**Kick-off: mobile arm robot**

An operator of self-service drinks counters and small-parts assembly cells wants a driving robot with a six-axis collaborative arm and a gripper, so that one machine can serve several stations. It drives up, parks, and moves cups or parts between the station and its own deck. The operator runs the fleet and pays for every repair. Its technician must be able to change a battery, the arm's controller or its drive electronics on site, with hand tools. We plan 150 machines a year.

What it must do:
- Lift 3 kg at the fingertips, with a reach of 638 mm from shoulder axis to last wrist axis; the station layouts are drawn for that. Worktops are 700 to 950 mm high.
- Grip objects up to 80 mm wide and return to a spot within 1 mm.
- Carry 100 N on its deck.
- Drive at 0.9 m/s, stop within 0.5 m, and cross 1:12 ramps and bevelled sills of 10 mm.
- Run 3.5 hours on a charge at an average of 200 W.
- Survive a 300 N push on its front and a 100 N knock beside the emergency stop.

Limits: the base parks in a bay 500 mm wide and 600 mm long. The whole robot stays under 80 kg, so that one person can push a dead one aside. The arm is wiped down daily and needs IP54, with no cables outside that could snag.

It must fit what is there: tools to ISO 9409-1-50-4-M6, and 24 V docks that press on two level contacts, at a pitch of 24 mm and centred 145 mm above the floor.

Build cost should stay under 12,000 dollars. We have machining, sheet-metal, welding and assembly shops of our own, and regular suppliers for castings, forgings, mouldings, extrusions, formed plastics, printing, springs, finishing and electronics.

**Design reasoning**

**What the shoulder has to hold**

The arm's shoulder sizes everything else, so I start there. The reach of 638 mm divides into an upper arm of 280, a forearm of 260 and a wrist offset of 98.3. With the tool hanging down at that reach, the load takes 3 × 9.81 × 0.638 = 19 N m. I estimate 27 N m more for the arm and gripper themselves, 46 N m in all. If the gripper also points straight out, the load sits about 790 mm from the shoulder and the total rises to an estimated 54 N m.

A size 17 strain wave reducer at 100 to 1 carries 51 N m on average and 70 N m at peak. Its motor gives 0.8 × 100 × 0.7 = 56 N m, so the gear sets the limit. By this estimate working poses fit under the rating. The fully stretched one does not: the controller must let a loaded arm only pass through it. The next reducer size would make the foot, shoulder, upper arm and elbow wider and heavier for a pose that the station layouts don't need.

Six equal joints would be simplest to stock. But a large gear and motor weigh about 0.32 kg more than a small set, and three of them at the wrist add about 5 N m at the shoulder, which uses up the margin. So J1 to J3 take the large size. J4 to J6 take a size 14, rated 14 N m, against about 10 N m at the wrist. Both sizes share one layout, so the technician learns one joint.

**A joint that opens without breaking a bond**

Cables that wind up inside a joint limit its turning and wear out, and the operator pays for that. I put a capsule slip ring in a tube through each hollow rotor. Only four wires run up the arm: supply, ground and a CAN pair, with a drive board in each joint. The voltage follows from the rings. The shoulder at rated torque and 180°/s draws 51 × 3.14 / 0.7 = 229 W. That is 4.8 A at 48 V but 9.5 A at 24 V, and the rings carry 8 A. Hence a 24-to-48 V converter in the cabinet.

The brake is a steel star that a solenoid's catch locks when power fails. A rigid catch would shock the gear when it stops a moving arm, so the star slips between bronze washers at 0.93 N m, or 93 N m at a large joint. That holds the 54 N m and stays under the reducer's momentary limit of 143.

From J2 to J6 the drive board lies on three screws under a snap-on cap. J1's lies in the foot, so the arm must come off the cabinet first. Every lead to it ends in a plug, and the slip ring's rotor floats in a slot of the board, so nothing needs to be unsoldered.

Apart from the turned tool housing, the links are hollow A356 castings with walls of about 3.5 mm. Milled from solid, the upper arm would need a split and a cover to hollow out its beam. Die casting would spread costly dies over 150 arms a year. Cored sand castings need only patterns and core boxes, and the two wrist links are the same piece. The upper arm's beam, 38 by 53, meets a motor cup whose wall alone is thin for 70 N m. A collar 18 high inside the cup thickens that wall to 10, takes the moment and also carries the motor housing. I estimate 62 MPa at the root, and 41 at 46 N m, where sand-cast A356-T6 endures about 60; a repeated load test must confirm it.

**A gripper for cups**

Sliding jaws have long guideways that gather spilt drinks. I use two parallelograms on plain pins in polymer bushes, opening to 90 mm. A small geared motor turns an M6 screw. Its nut moves 14.2 mm, which is 14.2 turns at 500 rpm, or 1.7 s. The screw locks itself when the power goes. The gripper sits on an adapter on the standard flange and comes off with three screws and a plug.

**Where the arm stands**

In the middle of a cabinet 475 long, the arm's 160 mm seat would leave two strips of about 157 mm. At the rear it leaves one deck 315 long. The arm's foot is at 650 mm, which puts the shoulder at 866 mm, within the band of worktops.

Thin sheet should not carry the arm. A welded frame of 25 × 25 × 2 steel tube does, under a 10 mm aluminium plate. At 70 N m fore and aft, legs 102 mm apart see 690 N a pair. The cabinet around them is only a skin of 1.5 mm steel. With 100 N in the middle of the deck it sags at most 0.014 × 100 × 315² / 64,900 = 2.1 mm.

**Keeping the tyres on the floor**

Omnidirectional wheels need three or four drives and cope badly with sills. Two driven hub wheels and four castors are cheaper, but on a rigid frame six wheels don't all touch an uneven floor. So on each side a rocker carries the drive wheel and the front castor, while the rear castors are fixed to the base plate. The rocker's swing, 5.4° one way and 6.1° the other, gives the axle about 12 mm one way and 13 mm the other.

The laden robot, 79 kg, needs 79 × 9.81 × 0.083 = 64 N on the ramp. The motors give 2 × 6 / 0.0825 = 145 N. The rocker pivots lie 125 mm ahead of the axles, so that the tyres slide, at about 1.6 m/s², before braking can lift the rear castors. With 3 kg at full stretch, lifting them takes an estimated 2.2 m/s².

The price shows most in the covers. Injection moulds for shells of this size can't be repaid at 150 a year, so the large ones are vacuum-formed ABS with 1.5° of draft, and small covers are printed in nylon. The plates are laser cut.

The bumper slides 5 mm and opens its switches after 1 mm. That protects only at a creep of 0.05 m/s, so lidar, depth camera and ultrasonic rangers must slow the robot first. People need surer protection: a safety-rated laser scanner must stop the wheels without the computer. The lidar's place, about 250 mm up, is too high for it: the beam must run below 200 mm to meet someone lying on the floor, so bumper and front must be redrawn around it. Its price is still to be found.

**Power, assembly, repair**

A 24 V, 30 Ah lithium iron phosphate battery holds 720 Wh. The dock's contacts sit on a carrier screwed through the service panel to tabs of the metal power tray, so the tray, not the panel, bears the docking force. A panel switch frees the wheel brakes of a dead robot; if the battery is flat, that takes 24 V on the dock contacts.

The chassis is built up from the base plate: rockers, shell, battery and tray, cover plate, rim, then deck plate. The cabinet follows, then the arm, built joint by joint on the bench. In service, the battery slides out at the rear after the service panel and tray. The controller comes out through the cabinet door, over the converter.

**Against the kick-off memo**

- 3 kg at 638 mm: not shown yet. At rest it takes 46 of 51 N m, but 27 of that is estimated and a stronger gripper adds to it: the parts' weights must be summed first. Accelerating draws on the 70 N m peak. Fully stretched, 54 N m exceeds the rating and must be brief.
- Worktop height: met with the gripper level: the tops lie from 166 mm below the shoulder, at 866 mm, to 84 above.
- 80 mm objects: met, 90 mm. Lifting 3 kg by friction alone: missed. The grip of about 35 N holds 3 kg only by shape: at a friction of 0.4 it carries 2 × 0.4 × 35 = 28 N, and the load weighs 29. That is with the jaws nearly shut, where 35 N takes 0.25 N m of the gear motor's 0.27; wide open it takes 0.09. A smooth thin part would drop, so there too the grip must reach 2 × 29 / (2 × 0.4) = 73 N, a twofold margin. That takes 0.25 × 73 / 35 = 0.52 N m: a gear motor twice as strong, a longer body to hold it, and links checked for the load.
- Return within 1 mm: to be tested. It allows 5 arc minutes at the shoulder; an encoder on each joint's output serves it. After a drive the parking error comes on top: the arm needs a camera to find the station, which isn't in the model yet.
- 100 N on the deck: met, 2.1 mm of sag. Under a cup 40 mm wide the stress is 3 × 100 / (2π × 1.5²) × (1.3 × ln(630 / (20π)) + 0.7) = 78 MPa; DC01 yields at 140 or more.
- 0.9 m/s: met, 1.0. Stop within 0.5 m: to be tested; I estimate 0.35 m from 1 m/s on the level. Down a 1:12 ramp it is missed at full speed: 0.8 m/s² remains, and 0.9 m/s takes 0.9² / (2 × 0.8) = 0.51 m. The software must therefore limit descents to 0.6 m/s, which takes 0.6² / (2 × 0.8) = 0.23 m.
- Ramp: met on motor force and, by estimate, on tyre grip: 79 × 1.6 = 126 N against 64. Sills: to be tested. An upright edge of a few millimetres may stop the robot at low speed; the castors would then need larger wheels.
- 3.5 hours: missed. A new battery gives 720 / 200 = 3.6 hours only if it is drained right down, and one that has lost a fifth of its capacity gives 2.9. With a tenth in reserve it takes 700 / (24 × 0.8 × 0.9) = 41 Ah, and a larger bay.
- 300 N push and 100 N knock: to be tested.
- Parking bay: met as drawn, 452 by 522 over bumper and dock contacts. With the larger battery it is to be checked: between the axles and under the rim that can grow little but in length, by up to 200 × 11 / 30 = 73 mm, which makes 595 of the 600.
- 80 kg: met, 66 by estimate, about 68 with the larger battery, which adds 2 N on the ramp. Pushing a dead one aside: missed if the battery is flat, until the brakes get a hand release or the technician a 24 V pack.
- IP54 arm: missed at the foot, where a 44 mm cable hole opens it to the cabinet and needs a sealed grommet. The rest is to be tested. The cabinet has a fan and open slots and is not sealed. No cable runs outside the arm.
- Collaborative arm: not shown. Its contact forces must be measured to ISO/TS 15066, and its speeds limited to suit.
- Tool flange: met in screw circle (50 mm), recess (31.5) and pin hole (6). The rim is 69, not the standard's 63: the operator must be asked whether any tool centres on it. The recess is 7 mm deep, because one of 4 mm would hold tools with a longer spigot off the face. The gripper's pin is pressed into its adapter; in the flange it would bar every tool with a fixed pin of its own. Dock contacts: met in height, 145 mm, and pitch, 24.
- On-site repair: met for battery, controller and joint boards, though J1's board needs the arm unbolted.
- Cost: not costed. One joint layout, sand castings, formed shells and printed covers serve it. The safety scanner weighs against it: such devices commonly cost thousands of dollars.

Another limit passes to the software: parked, the braked tyres resist only about 15 N m of yaw, which J1 reaches at about 4 rad/s² with a full load at full stretch. The arm's controller must therefore hold J1 to 3 rad/s² there, or 15 × 3 / 4 = 11 N m. It must also hold J1 to 2.5 rad/s there, which takes 2.5 / 3 = 0.83 s to stop: from the full 3.14 rad/s it would take 1.05 s, and the stop relay drops the brakes after 1 s.

**Loose grip, unguarded driving**

The model that follows still lacks the scanner, the stronger grip, the larger battery, the arm's camera, the sealed grommet at its foot, and a hand release or 24 V pack for the brakes. All of these hold up its release: scanner and grip for people's safety, the rest for the operator's daily work.

design.py (build123d, millimetres) builds the pieces and their assembly, and ends with product, the parts list, where each made piece names the folder of its shop programs. Its other words: bodies: what moves as one, the first standing still; joins: how the copies of a body hold; joints: a tree, each at 0 in the pose drawn; stops: copies that meet at the end of a range; loops: pins that close a linkage; couples: gears, screws, belts and cables; followers: pushed along until they touch; rolls: how it runs on the floor; springs: their two ends; order: each copy with the way it comes from, and how far; show: about six seconds of the product at work; along: threaded on before the wire is fixed; carries: the load of its use; yearly: how many are made in a year; spec: the ratings, loads, sizes and flows of such a product; drives: what moves each axis; tools: tool points with their payload; harnesses: wires and cables with their ends, holds and runs, cut to length. Part 1 of 5:

FILE: design.py
import math
from collections import defaultdict, namedtuple
from contextlib import contextmanager
from dataclasses import dataclass
from functools import cache
from math import acos, cos, degrees, radians, sin, tan

from build123d import *


# ---- Arm: axes and pose
ARM_Y, ARM_Z = 150, 650  # middle of the mounting face
SHOULDER_H, UPPER_L, FORE_L, WRIST_SIDE, WRIST_L, TOOL_L = 216, 280, 260, 120.6, 98.3, 83.4
UPPER_LEAN, FORE_LEAN = 10, 34  # forward of upright, forward of hanging
CAST_WALL = 3.5
BLEND = 3


# ---- Joint modules. z = 0 is the face of the reducer's inner ring, the motor lies toward +z, the bus cable comes from -x.
@dataclass(frozen=True)
class Module:
    name: str
    barrel: float  # outside of the links
    rim: float  # end of the motor cup
    cap_edge: float
    gear: float  # reducer: outside, length, outer ring's length and bolt circle
    gear_l: float
    ring_l: float
    ring_pcd: float
    hub: float  # inner ring: outside, bolt circle, pilot bore
    hub_pcd: float
    pilot: float
    screws: int
    ring_screw: float
    stator: float  # motor: outside, stack, stator bore, rotor bore
    stack: float
    air: float
    rotor_bore: float
    extra: float  # what lies behind the motor moves back by this
    collar: float  # height of a thick ring on the motor cup's floor, which takes the beam's moment and carries the motor housing


LARGE = Module("Large", 92, 55.5, 2.5, 80, 26.5, 20.5, 74, 60, 54, 44, 12, 30, 68, 13, 44, 35, 5, 18)
SMALL = Module("Small", 73, 48.5, 4, 70, 23.5, 16.5, 64, 50, 44, 36, 8, 25, 50, 8, 35, 26, 0, 0)
CUP_FACE, BARREL_FACE = 3, 2.5  # the two links' faces at a seam
SEAM = (CUP_FACE + BARREL_FACE) / 2
BAND_W, BAND_SEAT, BAND_TOP = 26, 89, 7.5
SADDLE_R, SADDLE_TIP = 37.5, 16
WRIST_TRUED = 36  # this much of a wrist barrel's outside is milled true to its reducer's bore
SPIGOT_H, FLOOR_Z, CAST_FLOOR_Z, PILOT_Z, HUB_SCREW_Z = 1.5, 7, 8.5, 10.5, 3.8
SHAFT_D, SHAFT_BORE, SHAFT_FLAT, SHAFT_NOSE, SHAFT_STEP, SHAFT_END = 17, 12.6, 7.4, -11.8, 19.5, 38
NOSE_D, NOSE_FLAT, CAM_FROM, CAM_TO = 15, 7.1, -9, -2.2  # the wave generator's seat
CLIP_GROOVE, CLIP_T = 14.3, 1  # DIN 471, 15 x 1
BEARING_D, BEARING_W, BEARING_Z = 26, 5, 2.5  # 6803, in H7 bores
TIGHT = 0.02  # interference of pins that are pressed into aluminium
SEAL_D, SEAL_W, SEAL_LAND, THROAT_D = 23, 3, 16.95, 20  # the front bearing passes over the seal's land without touching it
FLANGE_T, FLANGE_HUB, LEDGE_L, TUBE_D, TUBE_BORE, TUBE_STOP = 3, 6, 10, 12, 9.5, 1
STACK_Z, WINDING_H, LEAD_R = 12, 4, 22
CAN_FOOT, CAN_END, CAN_TOP, CAN_BOSS = 4, 25, 29, 31.5  # motor housing
SLEEVE_Z, SLEEVE_PLAY, COLLAR_THREAD = 8, 0.2, 5.5  # in a collar the motor housing sits on its flange, and its sleeve hangs free
# The brake star slips between two keyed bronze washers. A disc spring presses them with 215 N in the large joints and 90 N in the small:
# 0.93 and 0.39 N m at the rotor, which holds the joint and stays under the reducer's momentary limit (143 and 70 N m).
# Star and spacer are ground flat. The spacers are graded from 2 to 2.35 in steps of 0.05, and each joint takes the one that leaves its spring 0.7 +/- 0.03.
STAR_T, STAR_R, STAR_ROOT, STAR_TEETH, STAR_TOOTH, STAR_PLAY = 1.3, 16.5, 13, 4, 3, 0.12
SPACER_D, SPACER_T, FRICTION_T, DISC_SPRING_H = 20.6, 2.1, 0.5, 0.7
DISC_SPRING = {LARGE: (0.5, 1.2), SMALL: (0.4, 1.0)}  # thickness, free height
CLUTCH_NUT_D, CLUTCH_THREAD, THREAD_RELIEF = 32, 16, (15.2, 1.1)
BOARD_Z, PCB_T, READER_H, READER_GAP = 41, 1.6, 0.9, 0.4
MOTOR_READER_GAP = 0.6  # the motor ring has wider poles, and floats with the rotor against the wave washer
# Both encoder rings have a master track of 32 pole pairs, and inside it a nonius track of 31
Encoder = namedtuple("Encoder", "outside bore thickness pole track_pitch")
MOTOR_RING, OUTPUT_RING = Encoder(44, 30, 1.5, 2, 4), Encoder(29, 10.02, 1.3, 1.28, 3.6)
RING_SHIM = 0.5  # under the output ring; chosen from 0.2 to 0.8, by a depth gauge from the board's standoffs, for a gap of 0.4 +/- 0.05
# The 48 ohm brake coil is pulled in from 48 V for 30 ms: 1100 ampere-turns, 2.4 N across the stroke (1.7 N when hot) against a spring of 0.6 N.
# It is then held at a tenth of that voltage, with 0.5 W.
CATCH_R, CATCH_TRAVEL, CATCH_NOSE, PLUNGER, SOLENOID_BODY = 18, 2, (3, 3), (4, 7), (13, 12, 8.5)
CATCH_SCREWS = [(21, 8.5), (21, -8.5)]
BOARD_D, BOARD_FLAT, BOARD_NOTCH, BOARD_PCD, BOARD_POSTS = 62, 25, (25.5, 6.5), 50, (40, 140, 270)
LEAD_ANGLE, SLIP_L, SLIP_THREAD, SLIP_NECK = 93, 36, 10, 5.5
SLIP_STUB, SLIP_FLATS, SLIP_STUB_L, SLIP_SLOT = 5.5, 4, 3.5, (4.6, 13)  # the rotor's flats float in a slot of the board, which also passes its plug
SPACER_Z = CAN_END + BEARING_W
STAR_Z, TAIL_FLAT_Z = SPACER_Z + SPACER_T + FRICTION_T, SPACER_Z + SPACER_T - 0.5
CLUTCH_NUT_Z, MAGNET_TOP = STAR_Z + STAR_T + FRICTION_T + DISC_SPRING_H, BOARD_Z - READER_H - READER_GAP
MOTOR_RING_TOP = BOARD_Z - READER_H - MOTOR_READER_GAP
CAP_DOME, CAP_WALL, CAP_BORE_L, CAP_CATCH, CAP_GROOVE_W, CAP_GROOVE = 1.5, 2, 11.5, 8.5, 3, 0.7
CAP_RIM, CORD = 2.5, 1.5  # wall left round a cap's skirt, O-ring cord
PRY_NOTCH, PRY_ANGLE = (6, 1.2), 120

# ---- Arm links
FOOT_D, FOOT_EDGE, FOOT_CONE, FOOT_PCD, FOOT_SEAT, FOOT_POCKET = 142, 7, 66, 120, 18, 14
FOOT_DOWEL, FOOT_DOWELS = 4, [(65.5, 7.5), (-65.5, 7.5)]
DOWEL_HOLE, DOWEL_SLOT, DOWEL_DEPTH = FOOT_DOWEL + 0.03, 5, 5.5  # one dowel stands in a hole, the other in a slot that points at it
J1_H, J2_OUT = 104.5, 80.5  # reducer faces: above the mounting face, beside the J1 axis
SHOULDER_TOP, CROWN_H, DISC_D, DISC_T = 65, 17.5, 61, 2
BEAM_W, BEAM_H, BEAM_R, BEAM_CROWN, UPPER_BEAM_Z = 38, 53, 4, 0.8, 36
ELBOW_END, FORE_BEAM_Z, NECK_D, NECK_FROM, NECK_TO = -66, -43.5, 66, 168, 200
FORE_SEAM = WRIST_SIDE - WRIST_L - J2_OUT
TOOL_END, TOOL_PLATE_D, TOOL_PLATE_T, TOOL_BORE, TOOL_RELIEF, TOOL_PCD = SEAM - TOOL_L, 69, 9, 56, 64, 62
ISO_PCD, ISO_RECESS, ISO_RECESS_L, ISO_PIN = 50, 31.5, 7, 6  # ISO 9409-1-50-4-M6
TOOL_FITTINGS_Z, LAMP_ANGLE = SEAM - 58, 16
SMALL_BOARD_D, SMALL_BOARD_PCD, SMALL_POST, LIGHT_BOARD_Z, TOUCH_PAD_D = 50, 40, 5, 6, 14

# ---- Gripper. z runs forward from the tool flange, the fingers open along x.
GRIP_D, GRIP_L, GRIP_BORE, GRIP_SCREW_R, GRIP_SOCKET_Z, GRIP_SOCKET_ANGLE = 71, 50, 60.6, 32.5, 16, 10
SOCKET_THREAD = 8  # M8 x 0.5, the mounting thread of an M8 panel socket
ADAPTER_T, ADAPTER_BORE, ADAPTER_SCREW_Z, ADAPTER_SCREWS = 8, 25, 4.6, (115, 205, 295)
DOME_L, HEAD_Z, HEAD_R, HEAD_HALF, SLOT_HALF, SLOT_Z, GRIP_MOTOR_Z = 24, 79, 34, 18, 11, 66, 61
GRIP_SEAT = GRIP_L + 9  # of the head's screws
FEED_PAD_W, FEED_PAD_Y, FEED_PAD_Z, FEED_PAD_R = 16, 5.5, SLOT_Z + 4.5, 0.8  # beside the drive nut; they lead the melt to the cheeks' roots
PALM_W, PALM_FROM, PALM_TO = 10, 103, 111
INNER_PIVOT, OUTER_PIVOT, KNOCK_OUT_D = (11, 97), (27, 85), 2
LINK_L, LINK_W, LINK_H, FORK_W, FORK_L, LINK_OPEN = 50, 8, 20.2, 10, 16, 37
BUSH_D, BUSH_L, BUSH_FLANGE, BUSH_FLANGE_T = 4.5, 3, 7.5, 0.75
TONGUE_T = FORK_W - 2 * BUSH_FLANGE_T - 0.2
CRANK_L, CRANK_LEAD, CRANK_ROOT = 16, 139, 4.5
JAW_OPEN, FINGER_H, FINGER_L, FINGER_T, PAD_T, PAD_L, PAD_H, PIN_D = 90, 17, 36, 10, 1.5, 28, 12, 3
LINK_EYE, LINK_EYE_AT, FINGER_EYE, FINGER_EYE_AT, PIN_HEAD = 3, 28, 4, 6, (5.2, 2)
NUT_W, NUT_L, NUT_T, NUT_SLOT = 40, 9, 9.6, 10.5
LINK_PIN_L, E_CLIP = 22, (2.3, 6, 0.6)  # DIN 6799 2.3: groove, outside, thickness
GRIP_GEAR, GRIP_CAN, GRIP_PILOT, GRIP_MOTOR_PCD, LEAD_SCREW_L = (32, 24), (43, 17), (12, 2), 26, 32  # diameter and length of gear, flat motor and pilot
GRIP_BOARD_D, GRIP_BOARD_FLAT, GRIP_BOARD_PCD, GRIP_POST = 59, 21, 49, 45
LINK_SWING = degrees(acos(cos(radians(LINK_OPEN)) - (JAW_OPEN / 2 - 0.1) / LINK_L)) - LINK_OPEN

# ---- Cabinet
CAB_W, CAB_FRONT, CAB_REAR, CAB_Z, CAB_DECK, CAB_STEP, CAB_T = 400, -240, 235, 350, 598, 75, 1.5
CAB_FRONT_R, CAB_REAR_R, CAB_BEND_R = 25, 4.5, 1.5
CAB_FLOOR_T, DOOR_GAP, DOOR_W, DOOR_H, DOOR_SCREW_X, DOOR_SCREW_Z = 2, 340, 388, 298, 182, (-120, 0, 120)
TAB_L, TAB_W, TAB_T, TAB_X, TAB_Y = 16, 30, 4, 191, (-170, 20)
RAIL_W, RAIL_T, RAIL_X, FOOT_RAIL, HEAD_RAIL = 40, 6, 95, (40, 222), (80, 222)
LEG_X = 147  # the controller passes between the legs to the door
LEG, LEG_WALL, LEG_Y, FOOT_BOLT_Y, HEAD_BOLT_Y = 25, 2, (100, 202), (55, 132, 170), (132, 170)
ARM_PLATE, ARM_PLATE_T, CABLE_HOLE = (230, 140), 10, 44
STOP_X, STOP_HOLE, GUARD_D, GUARD_H, GUARD_NOTCH, GUARD_T = 141, 16.2, 45, 35, 12, 1.5
GUARD_FLOOR = 5
FAN_Y, FAN_Z, FAN_GUARD, FAN_GUARD_H = 145, 580, 52, 10
FAN_NOTCH, FAN_NOTCH_P = (4, 1, 5), 8  # width, depth and height of the guard's notches

# ---- Chassis
BODY_W, BODY_L, BODY_R, SKIRT_Z, WAIST_Z, SLOPE_Z, RIM_Z, RIM_INSET = 450, 506, 66, 37.5, 195, 208, 237, 18
SHELL_T, SHELL_DRAFT, SKIRT_R = 2.5, 1.5, 6
RIM_OPENING, RIM_SCREW_X, RIM_SCREW_Y = (354, 392, 38), 190, (-172, -115, 0, 115, 172)
DECK_W, DECK_L, DECK_R, DECK_Y, DECK_Z, DECK_KNEE, DECK_INSET = 372, 438, 60, -24, 272, 296, 20
DECK_SCREW_Y, DECK_SCREW_Z, SONAR_X, SONAR_PITCH, SONAR_D, SONAR_Z, LAMP_Z, PORT_Y, PORT_Z = (-111, 0), 320, 74, 26, 16, 315, 339, 105, 335
BUMPER_Z, BUMPER_H, BUMPER_T, BUMPER_BEND_R, BUMPER_WRAP, BUMPER_R, BUMPER_LINE = 141, 104, 3, 64, 89, 10, (310, 6)
# The depth camera looks level and sees the floor from 0.5 to 2 m ahead; the robot stops from 1 m/s in 0.35 m. Camera, lidar and rangers slow it to 0.05 m/s
# within 0.5 m of an obstacle, low or tall. The bumper stands its travel ahead of the shell and switches after 1 mm; the stop from that speed takes 2 mm more.
BUMPER_TRAVEL, STUD_X, STUD_D, STUD_PAD, BUMPER_SPRING = 5, 95, 14, 4, (21.4, 19)
GUIDE_Y, GUIDE_L, GUIDE_W, GUIDE_H, GUIDE_WEB, GUIDE_FOOT, GUIDE_ARCH, SHELF_T, BUMPER_WASHER = -235, 55, 24, 22, 9, 10, 16, 3.5, (40, 1.5)
# Subminiature switch: case, its holes' height and pitch, its tags, and the roller lever with its slope when free, as fitted and at its stop
SWITCH_CASE, SWITCH_FOOT, SWITCH_PITCH, SWITCH_TAGS, SWITCH_TAG_L = (19.8, 10.2, 6.4), 2.9, 9.5, (-8, 0.8, 8), 6.4
LEVER_HINGE, LEVER_W, ROLLER_AT, ROLLER_D, LEVER_FREE, LEVER_HELD, LEVER_STOP = (-8.6, 7.6), 3.6, (16, 3.4), 4.8, 12.5, 3.5, 2
PORT_CUTTER, PORT_SLOT, PORT_OFFSET = 22, 8.4, 4.5  # the USB socket's window, 17 wide inside
CAMERA_OPENING, CAMERA, BEZEL_DEPTH = (90, 22), (44, 18), 16
LENS_Y, LENS_Z, CAMERA_L = -235.5, 221, 12  # the camera stands level behind the sloping window
HATCH_Y, HATCH_Z, HATCH, HATCH_HOLE, KEYS_Y, KEYS_Z, KEYS, KEYS_HOLE = -88, 136, 38, 24, 173, 156, (22, 48), 14
HATCH_FINGER = (9, 2.7, 13)
BASE_Z, BASE_T, BASE_PLATE, COVER_T, COVER_PLATE, DECK_T = 70, 6, (400, 472, 50), 4, (396, 446, 45), 6
LOWER_POSTS, SLOT_POSTS, POST_D, SLOT_POST_D = [(163, -169), (143, 170), (78, -115)], [(160, 59), (90, -100), (100, 145)], 16, 22
SKIRT_SCREWS, SKIRT_DROP = [(185, -115), (185, 115), (40, -215)], 30
WHEEL_D, WHEEL_W, WHEEL_X, WHEEL_Y = 165, 44, 191, 15
# On each side a rocker carries the drive wheel and the front castor, so that both stay on the floor; the rear castors are rigid.
# The pivots are the body's front support. They lie so far forward that the tyres slide, at 1.6 m/s2, before braking can lift the rear castors:
# that takes 3.7 m/s2 with the arm folded, 3 with a full deck as well, and 2.2 with the rated load at full stretch.
AXLE_D, AXLE_FLAT, AXLE_END, AXLE_CAP, CLAMP_GAP, CLAMP_SCREW = 16, 7, 118, (44, 10), 1, 14.5
ROCKER_X, ROCKER_T, ROCKER_H, ROCKER_CHIN, ROCKER_NOSE, NOSE_SCREWS = 136, 30, 30, 19.5, (22, 15), (-13, 5)
PIVOT_Y, PIVOT_Z, PIVOT_D, ROCKER_PIN_L, ROCKER_BUSH = -110, 100, 12, 55, (16, 12, 22, 2)
CHEEK_T, BRACKET_L, BRACKET_FLOOR, BRACKET_SCREW_Y = 11, 34, 5, 11
FRONT_CASTOR, REAR_CASTOR, PAD_WINDOW, AXLE_WINDOW = (120, -185), (155, 192), (66, 68), (-16, 46)
LIDAR_Y, LIDAR_D, LIDAR_H, LIDAR_BASE, LIDAR_SCREW = -172, 43, 36, 56, (23, 18)
DUCT_D = 40
BATTERY, STRAP_Y, STRAP_W, STRAP_FOOT, CHOCK = (170, 200, 112), (-52, 63), 60, 21, (70, 10, 6)
BATTERY_PLAY = 0.5  # it slides out of its straps to the rear
TRAY_X, TRAY_T, TRAY_R, TRAY_H, TRAY_SCREWS = (-107, 127), 5, 7.5, 88, [(-100, 230), (110, 230)]
PANEL_W, PANEL_H, PANEL_Z, PANEL_T, PANEL_SCREW, PANEL_GAP, SILL_Z = 306, 128, 130, 2.5, (144, 50), 264, 75.5
STAY_Y, STAY_T, STAY_SCREW, STAY_FOOT = (-143, -28, 86), 12, (187, 11), 4.5
DOCK_Z, DOCK_PITCH, CONTACT, CONTACT_SCREW, CONTACT_POST, CARRIER_T, BREAKER_X, BREAKER_Z = 145, 24, (70, 12, 3), 25, 15, 5, -100, 165
DOCK_TAB_X, DOCK_TAB_W, RELEASE_X, RELEASE_D = 48, 24, 100, 20
POWER_BOARD, POWER_AT, POWER_SCREW, POWER_POST = (130, 96), (62, 176), (60, 43), 8

# Bought boxes: middle, size, the screws' distance from the middle, and the sockets on top
Box_unit = namedtuple("Box_unit", "at size screw sockets")
PLUGS = {"XT60": (13.5, 6.3), "XT30": (8.8, 4), "Mini-Fit 2x5": (20.6, 8), "Micro-Fit 2x2": (6.9, 6.9), "JST XH 6": (17.3, 5.7), "USB-A": (12, 4.5), "RJ45": (11.7, 6.6),
         "pluggable 3.81 3": (12.2, 7), "pluggable 3.81 4": (16, 7), "pluggable 5.08 2": (10.2, 8), "pluggable 5.08 6": (30.5, 8)}
COMPUTER = Box_unit((0, -150), (128, 90, 40), (50, 30), {"supply": ("pluggable 3.81 4", 45, 25), "camera": ("USB-A", -45, -32), "lidar": ("USB-A", 45, -32),
                                                         "service": ("USB-A", 10, 25), "network": ("RJ45", -25, 25)})
WHEEL_DRIVER = Box_unit((-58, 179), (94, 76, 30), (28, 44), {"supply": ("XT60", 23, -8), "CAN": ("JST XH 6", 34, -30), "right": ("Mini-Fit 2x5", -33, -22), "left": ("Mini-Fit 2x5", -4, -22)})
CONTROLLER = Box_unit((0, -70), (250, 270, 130), (100, 142), {"supply": ("XT30", -45, 115), "logic": ("pluggable 3.81 3", 55, 115), "arm": ("Micro-Fit 2x2", 10, 115), "network": ("RJ45", -15, 115)})
CONVERTER = Box_unit((-78, 153), (60, 130, 100), (36, 30), {"in": ("XT60", 0, 50), "out": ("XT30", 0, -10)})
STOP_RELAY = Box_unit((78, 140), (45, 100, 85), (29, 35), {"arm": ("pluggable 5.08 2", 0, -28), "wheels": ("pluggable 5.08 6", 0, 6), "button": ("pluggable 3.81 4", 0, 38)})
ARM_FUSE = Box_unit((0, 102), (40, 24, 30), (26, 6), {"line": ("pluggable 5.08 2", 0, 0)})
CLIP, CLIP_LIP = (140, 20, 8), 5  # holds the controller's front flange down
TIE_MOUNT, TIE_MOUNT_H = 19, 4.5

BASE_TOP, COVER_TOP, FLOOR_TOP = BASE_Z + BASE_T, RIM_Z - SHELL_T, CAB_Z + CAB_FLOOR_T
BATTERY_REAR, TRAY_TOP = WHEEL_Y + BATTERY[1] / 2, BASE_TOP + TRAY_T
TRAY_Y = BATTERY_REAR + BATTERY_PLAY, BASE_PLATE[1] / 2
STRAP_X, STRAP_H = BATTERY[0] / 2 + BATTERY_PLAY, BATTERY[2] + BATTERY_PLAY
COVER_Z, DECK_PLATE_Z, ARM_PLATE_Z = COVER_TOP - COVER_T, CAB_Z - DECK_T, ARM_Z - CAB_T - ARM_PLATE_T
LEG_L, CROSS_L, CROSS_Z = ARM_PLATE_Z - FLOOR_TOP - RAIL_T, 2 * LEG_X - LEG, ARM_PLATE_Z - RAIL_T - LEG / 2
LOWER_POST_L, BRACKET_GAP = COVER_Z - BASE_TOP, ROCKER_T + 2 * ROCKER_BUSH[3] + 0.2
NOTCH_Y, NOTCH_Z = BODY_R - BODY_L / 2, BUMPER_Z - BUMPER_H / 2 - 1.5
BUMPER_Y = NOTCH_Y - BUMPER_BEND_R - BUMPER_TRAVEL
STUD_L = GUIDE_Y + GUIDE_L - BUMPER_Y

FINE = {SLIP_THREAD: 0.5, CLUTCH_THREAD: 0.5, SOCKET_THREAD: 0.5}
PITCH = {2: 0.4, 2.5: 0.45, 3: 0.5, 4: 0.7, 5: 0.8, 6: 1, **FINE}
HERE, CUT, CENTRE = Location(), Mode.SUBTRACT, ((0, 0),)
UP, DOWN = Vector(0, 0, 1), Vector(0, 0, -1)
FLIP = Rot(180, 0, 0)


# ================================================================ Features that many pieces share
def frame(origin, z, x=None):
    return Plane(origin, x_dir=x, z_dir=z).location


def point(at, *p):
    return (at * Pos(*p)).position


def way(at, *v):
    return point(at, *v) - at.position


def polar(r, angle):
    return r * cos(radians(angle)), r * sin(radians(angle))


def bolt_circle(d, count, first=0):
    return [polar(d / 2, first + 360 * k / count) for k in range(count)]


def corners(x, y, about=(0, 0)):
    return [(about[0] + i * x, about[1] + j * y) for j in (-1, 1) for i in (-1, 1)]


def mirrored(*spots):
    return [(side * x, y) for x, y in spots for side in (-1, 1)]


def outline(points):
    """A sketch through corners (x, y) or (x, y, radius)."""
    with BuildSketch() as sketch:
        Polygon(*[p[:2] for p in points], align=None)
        for x, y, r in (p for p in points if len(p) == 3):
            fillet(sketch.vertices().sort_by_distance((x, y, 0))[0], r)
    return sketch.sketch


def rectangle(w, h, r=0, spots=CENTRE):
    with BuildSketch() as sketch:
        with Locations(*spots):
            RectangleRounded(w, h, r) if r else Rectangle(w, h)
    return sketch.sketch


def circles(d, spots=CENTRE, bore=0):
    with BuildSketch() as sketch:
        with Locations(*spots):
            Circle(d / 2)
            if bore:
                Circle(bore / 2, mode=CUT)
    return sketch.sketch


def pad(sketch, z0, z1, mode=Mode.ADD, at=HERE):
    """Extrudes a sketch from z0 to z1 of a frame."""
    extrude(at * Pos(0, 0, z0) * sketch, z1 - z0, dir=way(at, UP), mode=mode)


def spin(profile, mode=Mode.ADD, at=HERE):
    """Revolves corners (radius, z) about the z axis of a frame."""
    revolve(at * Plane.XZ.location * outline(profile), Axis.Z.located(at), mode=mode)


# A drilled hole. kind: "plain", "ream", "tap", "blind", "blind ream" or "blind tap"; sink: a countersink's diameter.
Drilling = namedtuple("Drilling", "at along d depth kind sink")


def holes(d, spots, z0, z1, kind="plain", at=HERE, sink=0):
    return [Drilling(point(at, x, y, z0), way(at, UP if z1 > z0 else DOWN), d, abs(z1 - z0), kind, sink) for x, y in spots]


def drill(table):
    tools = []
    for h in table:
        mouth = Plane(h.at - h.along * 0.4, z_dir=h.along)
        tool = Solid.make_cylinder(h.d / 2, h.depth + 0.4, mouth)
        if h.kind == "blind tap":
            tool += Solid.make_cylinder((h.d - PITCH[h.d]) / 2, h.depth + 0.4 + 3 * PITCH[h.d], mouth)
        if h.sink:
            tool += Solid.make_cone(h.sink / 2 + 0.4, h.d / 4, h.sink / 2 + 0.4 - h.d / 4, mouth)
        tools.append(tool)
    add(tools, mode=CUT)


def make_ring(d, bore, z0, z1):
    with BuildPart() as ring:
        pad(circles(d, bore=bore), z0, z1)
    return ring.part


# ================================================================ Arm castings
# Where the joint modules sit in each link's own coordinates.
FOOT_J1 = frame((0, 0, J1_H), DOWN, (1, 0, 0))
SHOULDER_J1 = Pos(0, 0, -SHOULDER_H) * FOOT_J1
SHOULDER_J2 = frame((J2_OUT, 0, 0), (1, 0, 0), DOWN)
UPPER_J3 = Pos(-UPPER_L, 0, 0) * Rot(0, 0, 180)
FORE_J4 = frame((-FORE_L, 0, FORE_SEAM + SEAM), DOWN, (-1, 0, 0))
WRIST_IN = frame((SEAM - WRIST_L, 0, SEAM), (-1, 0, 0), DOWN)


def can_d(m):
    return m.stator + 4


def can_foot_d(m):
    return m.stator + 14


def can_seat(m):
    return FLOOR_Z + m.collar


def can_screws(m):
    return bolt_circle(m.stator + 9, 4, 45)


def hub_screws(m):
    return bolt_circle(m.hub_pcd, m.screws, 0 if m is LARGE else 22.5)


def ring_screws(m):
    return bolt_circle(m.ring_pcd, m.screws, 180 / m.screws)


def ledge_z(m):
    return -m.gear_l - FLANGE_T


def cup_nose(m, stock=0):
    """The machined end of a motor cup, from the axis to the barrel: spigot, boss and seam face."""
    pilot, boss, r = m.pilot / 2 - 0.01 + stock, m.hub / 2 + stock, m.barrel / 2
    nose = [(0, -SPIGOT_H - stock), (pilot, -SPIGOT_H - stock), (pilot, -stock), (boss, -stock), (boss, CUP_FACE - stock)]
    if m is LARGE and not stock:
        return nose + [(BAND_SEAT / 2 - 0.5, CUP_FACE), (BAND_SEAT / 2 - 0.5, BAND_TOP + 0.4), (r, BAND_TOP + 0.4)]
    return nose + [(r, CUP_FACE - stock)]


def cup_skin(m, stock, at=HERE):
    spin(cup_nose(m, stock) + [(m.barrel / 2, m.rim + stock), (0, m.rim + stock)], at=at)


def cup_floor(m):
    """The cored floor of a motor cup, its collar, and a step round that into which the motor housing's pilot is bored."""
    bore, step, seat, top = can_d(m) / 2 - 1.5, can_foot_d(m) / 2 - 1.5, CAST_FLOOR_Z + m.collar, PILOT_Z + m.collar
    collar = [(bore, CAST_FLOOR_Z, BLEND), (bore, seat)] if m.collar else []
    return [(0, -6), (8, -6), (8, CAST_FLOOR_Z), *collar, (step - 1, seat), (step, top), (m.barrel / 2 - CAST_WALL, top)]


def cup_room(m, at=HERE):
    spin(cup_floor(m) + [(m.barrel / 2 - CAST_WALL, m.rim + 5), (0, m.rim + 5)], at=at)


def barrel_mouth(m, stock, r=None):
    """The end of a barrel that takes a reducer, from the outside to the axis."""
    r = r or m.barrel / 2
    if m is LARGE and not stock:
        return [(r, BAND_TOP - BAND_W), (BAND_SEAT / 2, BAND_TOP - BAND_W), (BAND_SEAT / 2, BARREL_FACE), (0, BARREL_FACE)]
    return [(r, BARREL_FACE + stock), (0, BARREL_FACE + stock)]


def barrel_room(m, r):
    """The cored room behind a reducer, from its full radius over the screw ledge and out of the mouth."""
    ledge, bore, z = m.ring_pcd / 2 - 3.2, m.gear / 2 - 2, ledge_z(m)
    return [(r, z - LEDGE_L - 6), (ledge, z - LEDGE_L), (ledge, z + 1.5), (bore, z + 1.5), (bore, 8), (0, 8)]


def cut_motor_seat(m, at=HERE):
    """Seats of the shaft seal, the front bearing and the motor housing, and the pockets of the hub screws."""
    seal, bearing, foot, top = SEAL_D / 2, BEARING_D / 2, can_foot_d(m) / 2, PILOT_Z + m.collar + 1
    collar = [(can_d(m) / 2, FLOOR_Z), (can_d(m) / 2, can_seat(m))] if m.collar else []
    spin([(0, -3), (THROAT_D / 2, -3), (THROAT_D / 2, BEARING_Z - SEAL_W), (seal, BEARING_Z - SEAL_W), (seal, BEARING_Z), (bearing, BEARING_Z),
          (bearing, FLOOR_Z - 0.3), (bearing + 0.3, FLOOR_Z), *collar, (foot, can_seat(m)), (foot, top), (0, top)], CUT, at)
    pad(circles(6, hub_screws(m)), HUB_SCREW_Z, FLOOR_Z, CUT, at)


def cut_cap_seat(m, rim, at=HERE):
    """Bore for a cap's O-ring, with the groove that its hooks snap into."""
    pad(circles(m.barrel - 2 * CAP_RIM), rim - CAP_BORE_L, rim, CUT, at)
    pad(circles(m.barrel - 2 * CAP_RIM + 2 * CAP_GROOVE), rim - CAP_CATCH - CAP_GROOVE_W, rim - CAP_CATCH, CUT, at)
    lead_in(m.barrel - 2 * CAP_RIM, rim, at)


def cut_gear_seat(m, at=HERE):
    pad(circles(m.gear), ledge_z(m), BARREL_FACE, CUT, at)
    lead_in(m.gear, BARREL_FACE, at)


def lead_in(d, z, at=HERE, size=0.4):
    spin([(0, z - size - 1), (d / 2 - 1, z - size - 1), (d / 2 + size, z), (0, z)], CUT, at)


def cup_holes(m, at=HERE):
    threads = (can_seat(m), can_seat(m) - COLLAR_THREAD, "blind tap") if m.collar else (CUP_FACE, FLOOR_Z, "tap")
    return holes(3.4, hub_screws(m), 0, HUB_SCREW_Z, at=at) + holes(2.5, can_screws(m), *threads, at)


def ledge_holes(m, at=HERE):
    return holes(3, ring_screws(m), ledge_z(m), ledge_z(m) - 7.5, "blind tap", at)


def beam_section(inset=0):
    """A rounded rectangle whose broad sides are crowned, which gives them their draft."""
    radius = (BEAM_H / 2) ** 2 / (2 * BEAM_CROWN)
    with BuildSketch() as section:
        Rectangle(BEAM_W + 2, BEAM_H - 2 * inset)
        for side in (-1, 1):
            with Locations(Pos(side * (radius - BEAM_W / 2), 0) * Rot(0, 0, 90)):
                Circle(radius - inset, mode=Mode.INTERSECT)
        fillet(section.vertices(), max(BEAM_R - inset, 3))
    return section.sketch


def across(s, z):
    """The plane across a beam, s from its first joint."""
    return frame((-s, 0, z), (-1, 0, 0), UP)


def cut_saddle(at, grow=0, rise=0):
    """Room in which the next wrist barrel turns."""
    pad(circles(2 * (SADDLE_R + grow)), -60, CUP_FACE + rise, CUT, at)
    pad(rectangle(2 * (SADDLE_TIP + grow), 100), -60, CUP_FACE + rise, CUT, at)


def foot_skin(stock=0):
    with BuildPart() as skin:
        spin(cup_nose(LARGE, stock) + [(LARGE.barrel / 2, J1_H - FOOT_CONE, 25), (FOOT_D / 2, J1_H - FOOT_EDGE, 8), (FOOT_D / 2, J1_H + stock), (0, J1_H + stock)], at=FOOT_J1)
    return skin.part


def foot_room():
    r = LARGE.barrel / 2 - CAST_WALL
    with BuildPart() as room:
        spin(cup_floor(LARGE) + [(r, J1_H - FOOT_CONE + 1, 25), (FOOT_D / 2 - 6, J1_H - FOOT_EDGE - 5), (FOOT_D / 2 - 6, J1_H + 5), (0, J1_H + 5)], at=FOOT_J1)
        for angle in range(0, 360, 90):  # bosses round the screw pockets
            pad(rectangle(40, FOOT_POCKET + 7, 10, [(FOOT_PCD / 2 + 9.5, 0)]), -1.5, FOOT_CONE, CUT, Rot(0, 0, angle))
    return room.part


def foot_holes():
    return cup_holes(LARGE, FOOT_J1) + holes(6.6, bolt_circle(FOOT_PCD, 4), 0, FOOT_SEAT) + holes(DOWEL_HOLE, FOOT_DOWELS[:1], 0, DOWEL_DEPTH, "blind ream")


def dowel_slot():
    with BuildSketch() as slot:
        with Locations(FOOT_DOWELS[1]):
            SlotOverall(DOWEL_SLOT, DOWEL_HOLE)
    return slot.sketch


def make_foot():
    with BuildPart() as foot:
        add(foot_skin())
        add(foot_room(), mode=CUT)
        cut_motor_seat(LARGE, FOOT_J1)
        pad(circles(FOOT_POCKET, bolt_circle(FOOT_PCD, 4)), FOOT_SEAT, FOOT_CONE, CUT)
        pad(dowel_slot(), 0, DOWEL_DEPTH, CUT)
        drill(foot_holes())
    return foot.part


def shoulder_skin(stock=0):
    top = J1_H - SHOULDER_H - SHOULDER_TOP - stock
    with BuildPart() as skin:
        spin([(0, top), (LARGE.barrel / 2, top)] + barrel_mouth(LARGE, stock), at=SHOULDER_J1 * Rot(0, 0, 180))
        spin([(0, -J2_OUT), (LARGE.barrel / 2 - 0.2, -J2_OUT)] + barrel_mouth(LARGE, stock, LARGE.barrel / 2 - 0.2), at=SHOULDER_J2)
        fillet(skin.edges(Select.NEW), BLEND)
    return skin.part


def shoulder_room():
    r, top = LARGE.barrel / 2 - CAST_WALL, J1_H - SHOULDER_H - SHOULDER_TOP - 5
    with BuildPart() as room:
        spin([(0, top), (r, top)] + barrel_room(LARGE, r), at=SHOULDER_J1 * Rot(0, 0, 180))
        spin([(0, -J2_OUT), (r - 0.5, -J2_OUT)] + barrel_room(LARGE, r - 0.5), at=SHOULDER_J2)
    return room.part


def shoulder_holes():
    return ledge_holes(LARGE, SHOULDER_J1) + ledge_holes(LARGE, SHOULDER_J2)


def make_shoulder():
    with BuildPart() as shoulder:
        add(shoulder_skin())
        add(shoulder_room(), mode=CUT)
        cut_gear_seat(LARGE, SHOULDER_J1)
        cut_gear_seat(LARGE, SHOULDER_J2)
        cut_cap_seat(LARGE, SHOULDER_TOP)
        drill(shoulder_holes())
    return shoulder.part


def upper_arm_skin(stock=0):
    with BuildPart() as skin:
        pad(beam_section(), 0, UPPER_L, at=across(0, UPPER_BEAM_Z))
        pad(circles(LARGE.barrel, [(0, 0), (-UPPER_L, 0)]), BAND_TOP + 1, LARGE.rim + 5)
        fillet(skin.edges(Select.NEW), BLEND)
        split(bisect_by=Plane.XY.offset(LARGE.rim + stock), keep=Keep.BOTTOM)
        for at in (HERE, UPPER_J3):
            cup_skin(LARGE, stock, at)
    return skin.part


def upper_arm_room():
    with BuildPart() as room:
        pad(beam_section(CAST_WALL), 0, UPPER_L, at=across(0, UPPER_BEAM_Z))
        for at in (HERE, UPPER_J3):
            pad(circles(LARGE.barrel), LARGE.rim - CAP_BORE_L - 2, LARGE.rim, CUT, at)  # the cap's seat runs right round
            pad(circles(LARGE.barrel), 0, PILOT_Z + LARGE.collar, CUT, at)  # and so does the collar
            cup_room(LARGE, at)
    return room.part


def upper_arm_holes():
    return cup_holes(LARGE) + cup_holes(LARGE, UPPER_J3)


def make_upper_arm():
    with BuildPart() as arm:
        add(upper_arm_skin())
        add(upper_arm_room(), mode=CUT)
        for at in (HERE, UPPER_J3):
            cut_motor_seat(LARGE, at)
            cut_cap_seat(LARGE, LARGE.rim, at)
        drill(upper_arm_holes())
    return arm.part


def forearm_beam(inset):
    """The beam leans toward the wrist seam and flares into a round neck."""
    section = beam_section(inset)
    knee = across(NECK_FROM, FORE_BEAM_Z + (FORE_SEAM - FORE_BEAM_Z) * NECK_FROM / FORE_L) * section
    angles = [30, 60, 120, 150, 210, 240, 300, 330, 390]
    with BuildSketch() as neck:
        with BuildLine():
            for a, b in zip(angles, angles[1:]):
                CenterArc((0, 0), NECK_D / 2 - inset, a, b - a)
        make_face()
    with BuildPart() as beam:
        loft([across(0, FORE_BEAM_Z) * section, knee], ruled=True)
        loft([knee, across(NECK_TO, FORE_SEAM) * neck.sketch], ruled=True)
        pad(neck.sketch, 0, FORE_L - NECK_TO, at=across(NECK_TO, FORE_SEAM))
    return beam.part


def forearm_skin(stock=0):
    with BuildPart() as skin:
        add(forearm_beam(0))
        cut_saddle(FORE_J4, -stock, -stock)
        cup_skin(SMALL, stock, FORE_J4)
        spin([(0, ELBOW_END - CAP_DOME), (21, ELBOW_END - CAP_DOME, 400), (LARGE.barrel / 2, ELBOW_END + 1, 4)] + barrel_mouth(LARGE, stock))
        fillet(skin.edges(Select.NEW), BLEND)
    return skin.part


def forearm_room():
    r = LARGE.barrel / 2 - CAST_WALL
    with BuildPart() as room:
        add(forearm_beam(CAST_WALL))
        cut_saddle(FORE_J4, CAST_WALL, CAST_FLOOR_Z + 1 - CUP_FACE)
        pad(circles(LARGE.barrel), ledge_z(LARGE) - LEDGE_L - 1, 0, CUT)  # the ledge runs right round
        cup_room(SMALL, FORE_J4)
        spin([(0, ELBOW_END - CAP_DOME + CAST_WALL), (r, ELBOW_END + 0.6 + CAST_WALL, 3)] + barrel_room(LARGE, r))
    return room.part


def forearm_holes():
    return ledge_holes(LARGE) + cup_holes(SMALL, FORE_J4)


def make_forearm():
    with BuildPart() as arm:
        add(forearm_skin())
        add(forearm_room(), mode=CUT)
        cut_gear_seat(LARGE)
        cut_motor_seat(SMALL, FORE_J4)
        cut_cap_seat(SMALL, SMALL.rim, FORE_J4)
        drill(forearm_holes())
    return arm.part


def wrist_link_skin(stock=0):
    r = SMALL.barrel / 2 - 0.1
    with BuildPart() as skin:
        trued = [(r, 1 - WRIST_TRUED), (r + stock, 3 - WRIST_TRUED)] if stock else []
        spin([(0, SEAM - WRIST_L), (r, SEAM - WRIST_L)] + trued + barrel_mouth(SMALL, stock, r + stock), at=WRIST_IN)
        cut_saddle(HERE, -stock, -stock)
        cup_skin(SMALL, stock)
    return skin.part


def wrist_link_room():
    r = SMALL.barrel / 2 - CAST_WALL - 0.3
    with BuildPart() as room:
        spin([(0, SEAM - WRIST_L), (r, SEAM - WRIST_L)] + barrel_room(SMALL, r), at=WRIST_IN)
        cut_saddle(HERE, CAST_WALL, CAST_FLOOR_Z + 1 - CUP_FACE)
        cup_room(SMALL)
    return room.part


def wrist_link_holes():
    return ledge_holes(SMALL, WRIST_IN) + cup_holes(SMALL)


def make_wrist_link():
    with BuildPart() as link:
        add(wrist_link_skin())
        add(wrist_link_room(), mode=CUT)
        cut_gear_seat(SMALL, WRIST_IN)
        cut_motor_seat(SMALL)
        cut_cap_seat(SMALL, SMALL.rim)
        drill(wrist_link_holes())
    return link.part


# ================================================================ Arm covers
def add_cap_skirt(m):
    """Below z = 0: a skirt with an O-ring groove and four snap hooks, whose 45 degree backs let go when the cap is prised."""
    r = m.barrel / 2 - CAP_RIM - 0.2
    spin([(r - 2.2, 0.5), (r, 0.5), (r, -1), (r - 1, -1), (r - 1, -3), (r, -3), (r, -3.9), (r - 2.2, -3.9)])
    with BuildPart() as hooks:
        spin([(r - 1.8, -3.5), (r, -3.5), (r, 0.15 - CAP_CATCH), (r + 0.6, -CAP_CATCH - 0.45), (r + 0.6, -CAP_CATCH - 0.8), (r - 0.2, -CAP_CATCH - 2.6), (r - 1.1, -CAP_CATCH - 2.6)])
        with BuildSketch():
            for angle in (45, -45):
                Rectangle(m.barrel, 14, rotation=angle)
        extrude(amount=-CAP_BORE_L, mode=Mode.INTERSECT)
    add(hooks.part)


def make_cap(m):
    r, e = m.barrel / 2, m.cap_edge
    with BuildPart() as cap:
        with BuildSketch(Plane.XZ):
            with BuildLine():
                Polyline((r, 0), (r - CAP_RIM - 2.4, 0), (r - CAP_RIM - 2.4, e - CAP_WALL + 0.1), (0.55 * r, e + 0.65 * CAP_DOME - CAP_WALL), (0, e + CAP_DOME - CAP_WALL), (0, e + CAP_DOME))
                dome = TangentArc((0, e + CAP_DOME), (r - e, e), tangent=(1, 0))
                TangentArc(dome @ 1, (r, 0), tangent=dome % 1)
            make_face()
        revolve(axis=Axis.Z)
        add_cap_skirt(m)
        pad(rectangle(3.6, PRY_NOTCH[0], spots=[(r, 0)]), 0, PRY_NOTCH[1], CUT, Rot(0, 0, PRY_ANGLE))
    return cap.part


def make_cap_seal(m):
    """The O-ring on its groove's root; the bore squeezes it by a fifth."""
    with BuildPart() as seal:
        Torus(m.barrel / 2 - CAP_RIM - 1.2 + CORD / 2, CORD / 2)
    return seal.part


def make_shoulder_cap():
    r, seat = LARGE.barrel / 2, CROWN_H + 0.5 - DISC_T
    with BuildPart() as cap:
        spin([(r - 4.9, 0), (r - 1.2, 0), (r - 1.2, 2.5), (r, 3.5), (r, 12, 5), (DISC_D / 2 + 0.2, CROWN_H), (DISC_D / 2 + 0.2, seat), (15, seat),
              (15, seat - CAP_WALL), (DISC_D / 2, seat - CAP_WALL), (r - 4.9, 10)])
        add_cap_skirt(LARGE)
        pad(circles(6.5, bolt_circle(SMALL_BOARD_PCD, 3, 90)), LIGHT_BOARD_Z, seat - 1)  # posts of the light board
        pad(circles(1.8, bolt_circle(SMALL_BOARD_PCD, 3, 90)), LIGHT_BOARD_Z, LIGHT_BOARD_Z + 7, CUT)
    return cap.part


def make_light_disc():
    return make_ring(DISC_D, 0, 0, DISC_T)


def make_joint_band():
    r, bore, z = LARGE.barrel / 2, BAND_SEAT / 2 + 0.1, BAND_TOP - BAND_W
    with BuildPart() as band:
        spin([(bore + 0.4, z), (r, z), (r, BAND_TOP), (bore, BAND_TOP), (bore, z + 0.4)])
    return band.part


# ================================================================ Inside a joint
def output_flange_profile(m):
    """The cable tube is pressed home on the lip at the end of the bore."""
    r, bore = m.gear / 2 - 0.02, TUBE_D / 2 - 0.015
    lip, end = TUBE_BORE / 2, -FLANGE_T - FLANGE_HUB
    return [(bore + 0.4, 0), (r - 0.3, 0), (r, -0.3), (r, 0.4 - FLANGE_T), (r - 0.4, -FLANGE_T), (11, -FLANGE_T), (11, end),
            (lip + 0.4, end), (lip, end + 0.4), (lip, end + TUBE_STOP), (bore, end + TUBE_STOP), (bore, -0.4)]


def output_flange_holes(m):
    return holes(3.4, ring_screws(m), 0, -FLANGE_T)


def make_output_flange(m):
    with BuildPart() as flange:
        spin(output_flange_profile(m))
        drill(output_flange_holes(m))
    return flange.part


def cable_tube_l(m):
    return round(MAGNET_TOP - OUTPUT_RING.thickness - RING_SHIM + m.extra - ledge_z(m) + FLANGE_HUB - TUBE_STOP, 2)


def cable_tube_holes(m):
    return holes(SLIP_THREAD, CENTRE, cable_tube_l(m), cable_tube_l(m) - SLIP_NECK, "blind tap")


def make_cable_tube(m):
    """It runs free in the rotor shaft; the long gap of 0.3 keeps the grease from the brake."""
    with BuildPart() as tube:
        pad(circles(TUBE_D, bore=TUBE_BORE), 0, cable_tube_l(m))
        drill(cable_tube_holes(m))
    return tube.part


def rotor_shaft_seats(m):
    """Diameter, from and to of what is ground: the m5 seat of the wave generator, the seal's land, and the m5 seats of both bearings."""
    land = BEARING_Z - 0.2
    return [(NOSE_D + 0.01, SHAFT_NOSE, CAM_TO), (SEAL_LAND, CAM_TO, land), (SHAFT_D + 0.01, land, BEARING_Z + BEARING_W), (SHAFT_D + 0.01, CAN_END + m.extra, CLUTCH_NUT_Z + m.extra)]

def rotor_shaft_profile(m, stock=0):
    (nose, _, _), (seal, _, land), (r, _, front), (_, rear, nut) = ((d / 2 + stock, *span) for d, *span in rotor_shaft_seats(m))
    step, seat, bore, tail, top, end = SHAFT_STEP / 2, m.rotor_bore / 2 - 0.02, SHAFT_BORE / 2, CLUTCH_THREAD / 2, STACK_Z + m.stack, SHAFT_END + m.extra
    lead, ramp = 0.3 + stock, r - seal + 0.3 + stock
    mouth = [(r, CAM_TO + 3 * ramp)] if stock else [(seal, CAM_TO + 3 * lead), (seal, land), (r, land)]
    return [(bore, SHAFT_NOSE), (nose - lead, SHAFT_NOSE), (nose, SHAFT_NOSE + 2 * lead), (nose, CAM_TO), (seal - lead, CAM_TO), *mouth,
            (r, front), (step, front), (step, STACK_Z - 1.5), (seat + 1, STACK_Z - 1.5), (seat + 1, STACK_Z), (seat, STACK_Z), (seat, top), (seat - 0.5, top + 0.5), (step, top + 0.5),
            (step, rear), (r, rear), (r, nut), (tail, nut), (tail, end - 0.3), (tail - 0.3, end), (bore, end)]


def rotor_shaft_grooves(m):
    """Root diameter, from and to: the thread's relief and the circlip's groove."""
    nut = CLUTCH_NUT_Z + m.extra
    return [(THREAD_RELIEF[0], nut, nut + THREAD_RELIEF[1]), (CLIP_GROOVE, CAM_FROM - CLIP_T - 0.1, CAM_FROM)]


def make_rotor_shaft(m):
    with BuildPart() as shaft:
        spin(rotor_shaft_profile(m))
        for root, *span in rotor_shaft_grooves(m):
            pad(circles(SHAFT_STEP, bore=root), *span, CUT)
        pad(rectangle(4, SHAFT_D, spots=[(SHAFT_FLAT + 2, 0)]), TAIL_FLAT_Z + m.extra, SHAFT_END + m.extra, CUT)  # drives the friction washers
        pad(rectangle(4, SHAFT_D, spots=[(NOSE_FLAT + 2, 0)]), SHAFT_NOSE, CAM_TO, CUT)  # drives the wave generator
    return shaft.part


def flatted_bore(d, flat):
    with BuildSketch() as bore:
        Circle(d / 2)
        with Locations((flat + 2, 0)):
            Rectangle(4, d, mode=CUT)
    return bore.sketch


def motor_housing_profile(m):
    bore, body, foot, seat, e = m.stator / 2 + 0.025, can_d(m) / 2, can_foot_d(m) / 2 - 0.02, BEARING_D / 2, m.extra
    r, z, mouth = body - SLEEVE_PLAY, can_seat(m), SLEEVE_Z if m.collar else FLOOR_Z
    sleeve = [(r - 0.4, mouth), (r, mouth + 0.4), (r, z)] if m.collar else []
    return [(bore + 0.4, mouth), *sleeve, (foot - 0.4, z), (foot, z + 0.4), (foot, z + CAN_FOOT), (body, z + CAN_FOOT), (body, CAN_TOP + e),
            (seat + 2, CAN_TOP + e), (seat + 2, CAN_BOSS + e), (SEAL_D / 2 - 0.5, CAN_BOSS + e), (SEAL_D / 2 - 0.5, CAN_BOSS + e - 1), (seat, CAN_BOSS + e - 1),
            (seat, CAN_END + e + 0.3), (seat + 0.3, CAN_END + e), (bore - 0.8, CAN_END + e), (bore - 0.8, STACK_Z + m.stack), (bore, STACK_Z + m.stack), (bore, mouth + 0.4)]


def board_posts():
    return [polar(BOARD_PCD / 2, a) for a in BOARD_POSTS]


def lead_spot(m):
    return polar(LEAD_R + (2 if m is LARGE else -1.5), LEAD_ANGLE)


def motor_housing_holes(m):
    top, end = CAN_TOP + m.extra, CAN_END + m.extra
    posts = holes(2.5, board_posts(), top, end, "tap") if m is LARGE else holes(2.5, board_posts(), top, end + 0.2, "blind tap")
    return holes(2.7, can_screws(m), can_seat(m), can_seat(m) + CAN_FOOT) + posts + holes(2, CATCH_SCREWS, top, end, "tap") + holes(7, [lead_spot(m)], top, end)


def make_motor_housing(m):
    with BuildPart() as housing:
        spin(motor_housing_profile(m))
        drill(motor_housing_holes(m))
    return housing.part


def make_rotor_bearing(outer):
    """The row of balls goes with the outer ring"""
    with BuildPart() as ring:
        pad(circles(BEARING_D, bore=20.3) if outer else circles(19.9, bore=SHAFT_D), 0, BEARING_W)
        with Locations((0, 0, BEARING_W / 2)):
            Torus(10.75, 1.15) if outer else Torus(10.75, 1.17, mode=CUT)
    return ring.part


def make_brake_star():
    with BuildPart() as star:
        with BuildSketch():
            Circle(STAR_ROOT)
            with PolarLocations(STAR_R - 3, STAR_TEETH, 180 / STAR_TEETH):
                RectangleRounded(6, STAR_TOOTH, 0.2)
            Circle(SHAFT_D / 2 + STAR_PLAY, mode=CUT)
        extrude(amount=STAR_T)
    return star.part


def make_friction_washer():
    with BuildPart() as washer:
        pad(circles(2 * STAR_ROOT), 0, FRICTION_T)
        pad(flatted_bore(SHAFT_D + 2 * STAR_PLAY, SHAFT_FLAT + STAR_PLAY), 0, FRICTION_T, CUT)
    return washer.part


def make_clutch_spacer():
    return make_ring(SPACER_D, SHAFT_D + 2 * STAR_PLAY, 0, SPACER_T)


def make_disc_spring(m):
    """Pressed down to its working height."""
    t, bore = DISC_SPRING[m][0], SHAFT_D / 2 + 0.15
    with BuildPart() as disc:
        spin([(STAR_ROOT, 0), (STAR_ROOT, t), (bore, DISC_SPRING_H), (bore, DISC_SPRING_H - t)])
    return disc.part


def clutch_nut_profile():
    r, bore, h = CLUTCH_NUT_D / 2, (CLUTCH_THREAD - PITCH[CLUTCH_THREAD]) / 2, round(SHAFT_END - CLUTCH_NUT_Z, 2)
    return [(bore, 0), (r, 0), (r, h - 0.3), (r - 0.3, h), (bore, h)]


def clutch_nut_holes():
    """The thread, and two holes for a pin spanner."""
    return holes(CLUTCH_THREAD, CENTRE, SHAFT_END - CLUTCH_NUT_Z, 0, "tap") + holes(2.5, bolt_circle(24, 2), SHAFT_END - CLUTCH_NUT_Z, 0)


def make_clutch_nut():
    """Drawn home on the shaft's shoulder, with threadlocker, it loads the disc spring and carries the motor's encoder ring. The keyed washer keeps the star's drag off it."""
    with BuildPart() as nut:
        spin(clutch_nut_profile())
        drill(clutch_nut_holes())
    return nut.part


def make_circlip():
    with BuildPart() as clip:
        pad(circles(17.8, [(0.45, 0)]), 0, CLIP_T)
        pad(rectangle(4, 8, 1.5, [(-8.7, 0)]), 0, CLIP_T)
        for opening in (circles(CLIP_GROOVE), rectangle(6, 1.2, spots=[(-9, 0)]), circles(1.7, [(-9, 2.3), (-9, -2.3)])):
            pad(opening, 0, CLIP_T, CUT)
    return clip.part


def make_reducer_outer(m):
    """Outer ring of the crossed roller bearing with the hat-shaped flexspline."""
    r, cup, top = m.gear / 2 - 0.01, m.pilot / 2 - 0.2, m.ring_l - m.gear_l
    with BuildPart() as ring:
        spin([(cup - 0.5, -m.gear_l), (r, -m.gear_l), (r, top), (m.hub / 2 + 0.05, top), (m.hub / 2 + 0.05, 1 - m.gear_l), (cup, 1 - m.gear_l), (cup, -2), (cup - 0.5, -2)])
        pad(circles(3.4, ring_screws(m)), -m.gear_l, top, CUT)
    return ring.part


def make_reducer_inner(m):
    """Inner ring of the bearing with the circular spline."""
    with BuildPart() as ring:
        pad(circles(m.hub, bore=m.pilot), 1.1 - m.gear_l, 0)
        pad(circles(3, hub_screws(m)), -8, 0, CUT)
    return ring.part


def make_wave_generator(m):
    """The oval cam with its thin bearing is drawn round, and the splines without teeth"""
    with BuildPart() as cam:
        pad(circles(m.pilot - 1.5), CAM_FROM, CAM_TO)
        pad(flatted_bore(NOSE_D - 0.01, NOSE_FLAT + 0.02), CAM_FROM, CAM_TO, CUT)
    return cam.part


def make_stator(m):
    with BuildPart() as stator:
        pad(circles(m.stator, bore=m.air), 0, m.stack)
        pad(circles(m.stator - 3.6, bore=m.air + 0.6), -WINDING_H, m.stack + WINDING_H)
    return stator.part


CATCH_SEAT = frame((STAR_R + 0.5, 0, STAR_Z + STAR_T / 2), (1, 0, 0))  # pulled back, as it is under power


def make_solenoid():
    """Stands on z = 0 with the joint's axis at the origin; its spring pushes the catch toward the axis."""
    length, w, h = SOLENOID_BODY
    with BuildPart() as solenoid:
        pad(rectangle(length, w, spots=[(CATCH_R + length / 2, 0)]), 0, h)
        pad(rectangle(6, 2 * CATCH_SCREWS[0][1] + 5, 1, [(CATCH_SCREWS[0][0], 0)]), 0, 1.5)
        pad(circles(2.2, CATCH_SCREWS), 0, 1.5, CUT)
        pad(circles(PLUNGER[0] + 0.1), 0, CATCH_NOSE[1] + PLUNGER[1], CUT, Pos(0, 0, -CAN_TOP) * CATCH_SEAT)
    return solenoid.part


def make_brake_catch():
    """The solenoid's plunger, with a hardened nose whose tip lies on z = 0."""
    with BuildPart() as catch:
        pad(circles(CATCH_NOSE[0]), 0, CATCH_NOSE[1])
        pad(circles(PLUNGER[0]), CATCH_NOSE[1], CATCH_NOSE[1] + PLUNGER[1])
    return catch.part


def make_motor_magnet():
    """The tracks lie on z = 0; the steel carrier's collar goes over the clutch nut."""
    r, bore, collar, seat, t = MOTOR_RING.outside / 2, MOTOR_RING.bore / 2, CLUTCH_NUT_D / 2 + 0.015, SHAFT_END - MOTOR_RING_TOP, MOTOR_RING.thickness
    with BuildPart() as ring:
        spin([(bore, 0), (bore, seat), (collar, seat), (collar, seat - 2), (collar + 1, seat - 2), (collar + 1, -t), (r, -t), (r, 0)])
    return ring.part


def reader_r(ring):
    """A reader chip stands midway between the ring's two tracks."""
    return 32 * ring.pole / math.pi - ring.track_pitch / 2


def make_slip_ring_body():
    """Its neck screws into the cable tube, and its hexagon clamps the output encoder ring and its shim on the tube's end."""
    r, neck = TUBE_BORE / 2 - 0.1, SLIP_THREAD / 2
    with BuildPart() as body:
        with BuildSketch():
            RegularPolygon(6, 6, major_radius=False)
        extrude(amount=0.8)
        spin([(0, -SLIP_L), (r, -SLIP_L), (r, -SLIP_NECK), (neck, -SLIP_NECK), (neck, 0), (0, 0)])
        pad(circles(SLIP_STUB + 0.1), 2 - SLIP_L, 0.8, CUT)
    return body.part


def make_slip_ring_rotor():
    """The board turns it by two flats and bears on nothing else; its leads leave the stub's end."""
    with BuildPart() as rotor:
        pad(circles(SLIP_STUB), 2.1 - SLIP_L, SLIP_STUB_L)
        pad(rectangle(2, SLIP_STUB, spots=mirrored((SLIP_FLATS / 2 + 1, 0))), 0.8, SLIP_STUB_L, CUT)
    return rotor.part


def make_drive_board():
    """Bus and motor cables pass at the two flats, the brake's leads in the notch."""
    with BuildPart() as board:
        pad(circles(BOARD_D), 0, PCB_T)
        pad(rectangle(BOARD_D, BOARD_D, spots=[(BOARD_D / 2 - BOARD_FLAT, BOARD_FLAT - 1 - BOARD_D / 2)]), 0, PCB_T, Mode.INTERSECT)
        for opening in (rectangle(20, 20, 1.5, [(BOARD_NOTCH[0] + 10, BOARD_NOTCH[1] + 10)]), rectangle(*SLIP_SLOT, 1), circles(2.7, board_posts())):
            pad(opening, 0, PCB_T, CUT)
    return board.part


def make_round_board():
    with BuildPart() as board:
        pad(circles(SMALL_BOARD_D), 0, PCB_T)
        pad(circles(2.7, bolt_circle(SMALL_BOARD_PCD, 3, 90)), 0, PCB_T, CUT)
    return board.part


# ================================================================ Tool end
def radial(angle, z):
    """A frame on the axis whose z points outward."""
    return frame((0, 0, z), (*polar(1, angle), 0), UP)


TOOL_SOCKET, TOOL_BUTTON, TOOL_LAMP = radial(180, TOOL_FITTINGS_Z), radial(90, TOOL_FITTINGS_Z - 2), radial(90 + LAMP_ANGLE, TOOL_FITTINGS_Z - 2)


def tool_housing_profile():
    r, gear, bore, seat = SMALL.barrel / 2, SMALL.gear / 2, TOOL_BORE / 2, TOOL_END + TOOL_PLATE_T
    return [(gear + 0.4, BARREL_FACE), (r, BARREL_FACE), (r, TOOL_END + 1), (r - 0.6, TOOL_END + 0.4), (TOOL_PLATE_D / 2, TOOL_END + 0.4), (TOOL_PLATE_D / 2, seat),
            (bore, seat), (bore, ledge_z(SMALL)), (gear, ledge_z(SMALL)), (gear, BARREL_FACE - 0.4)]
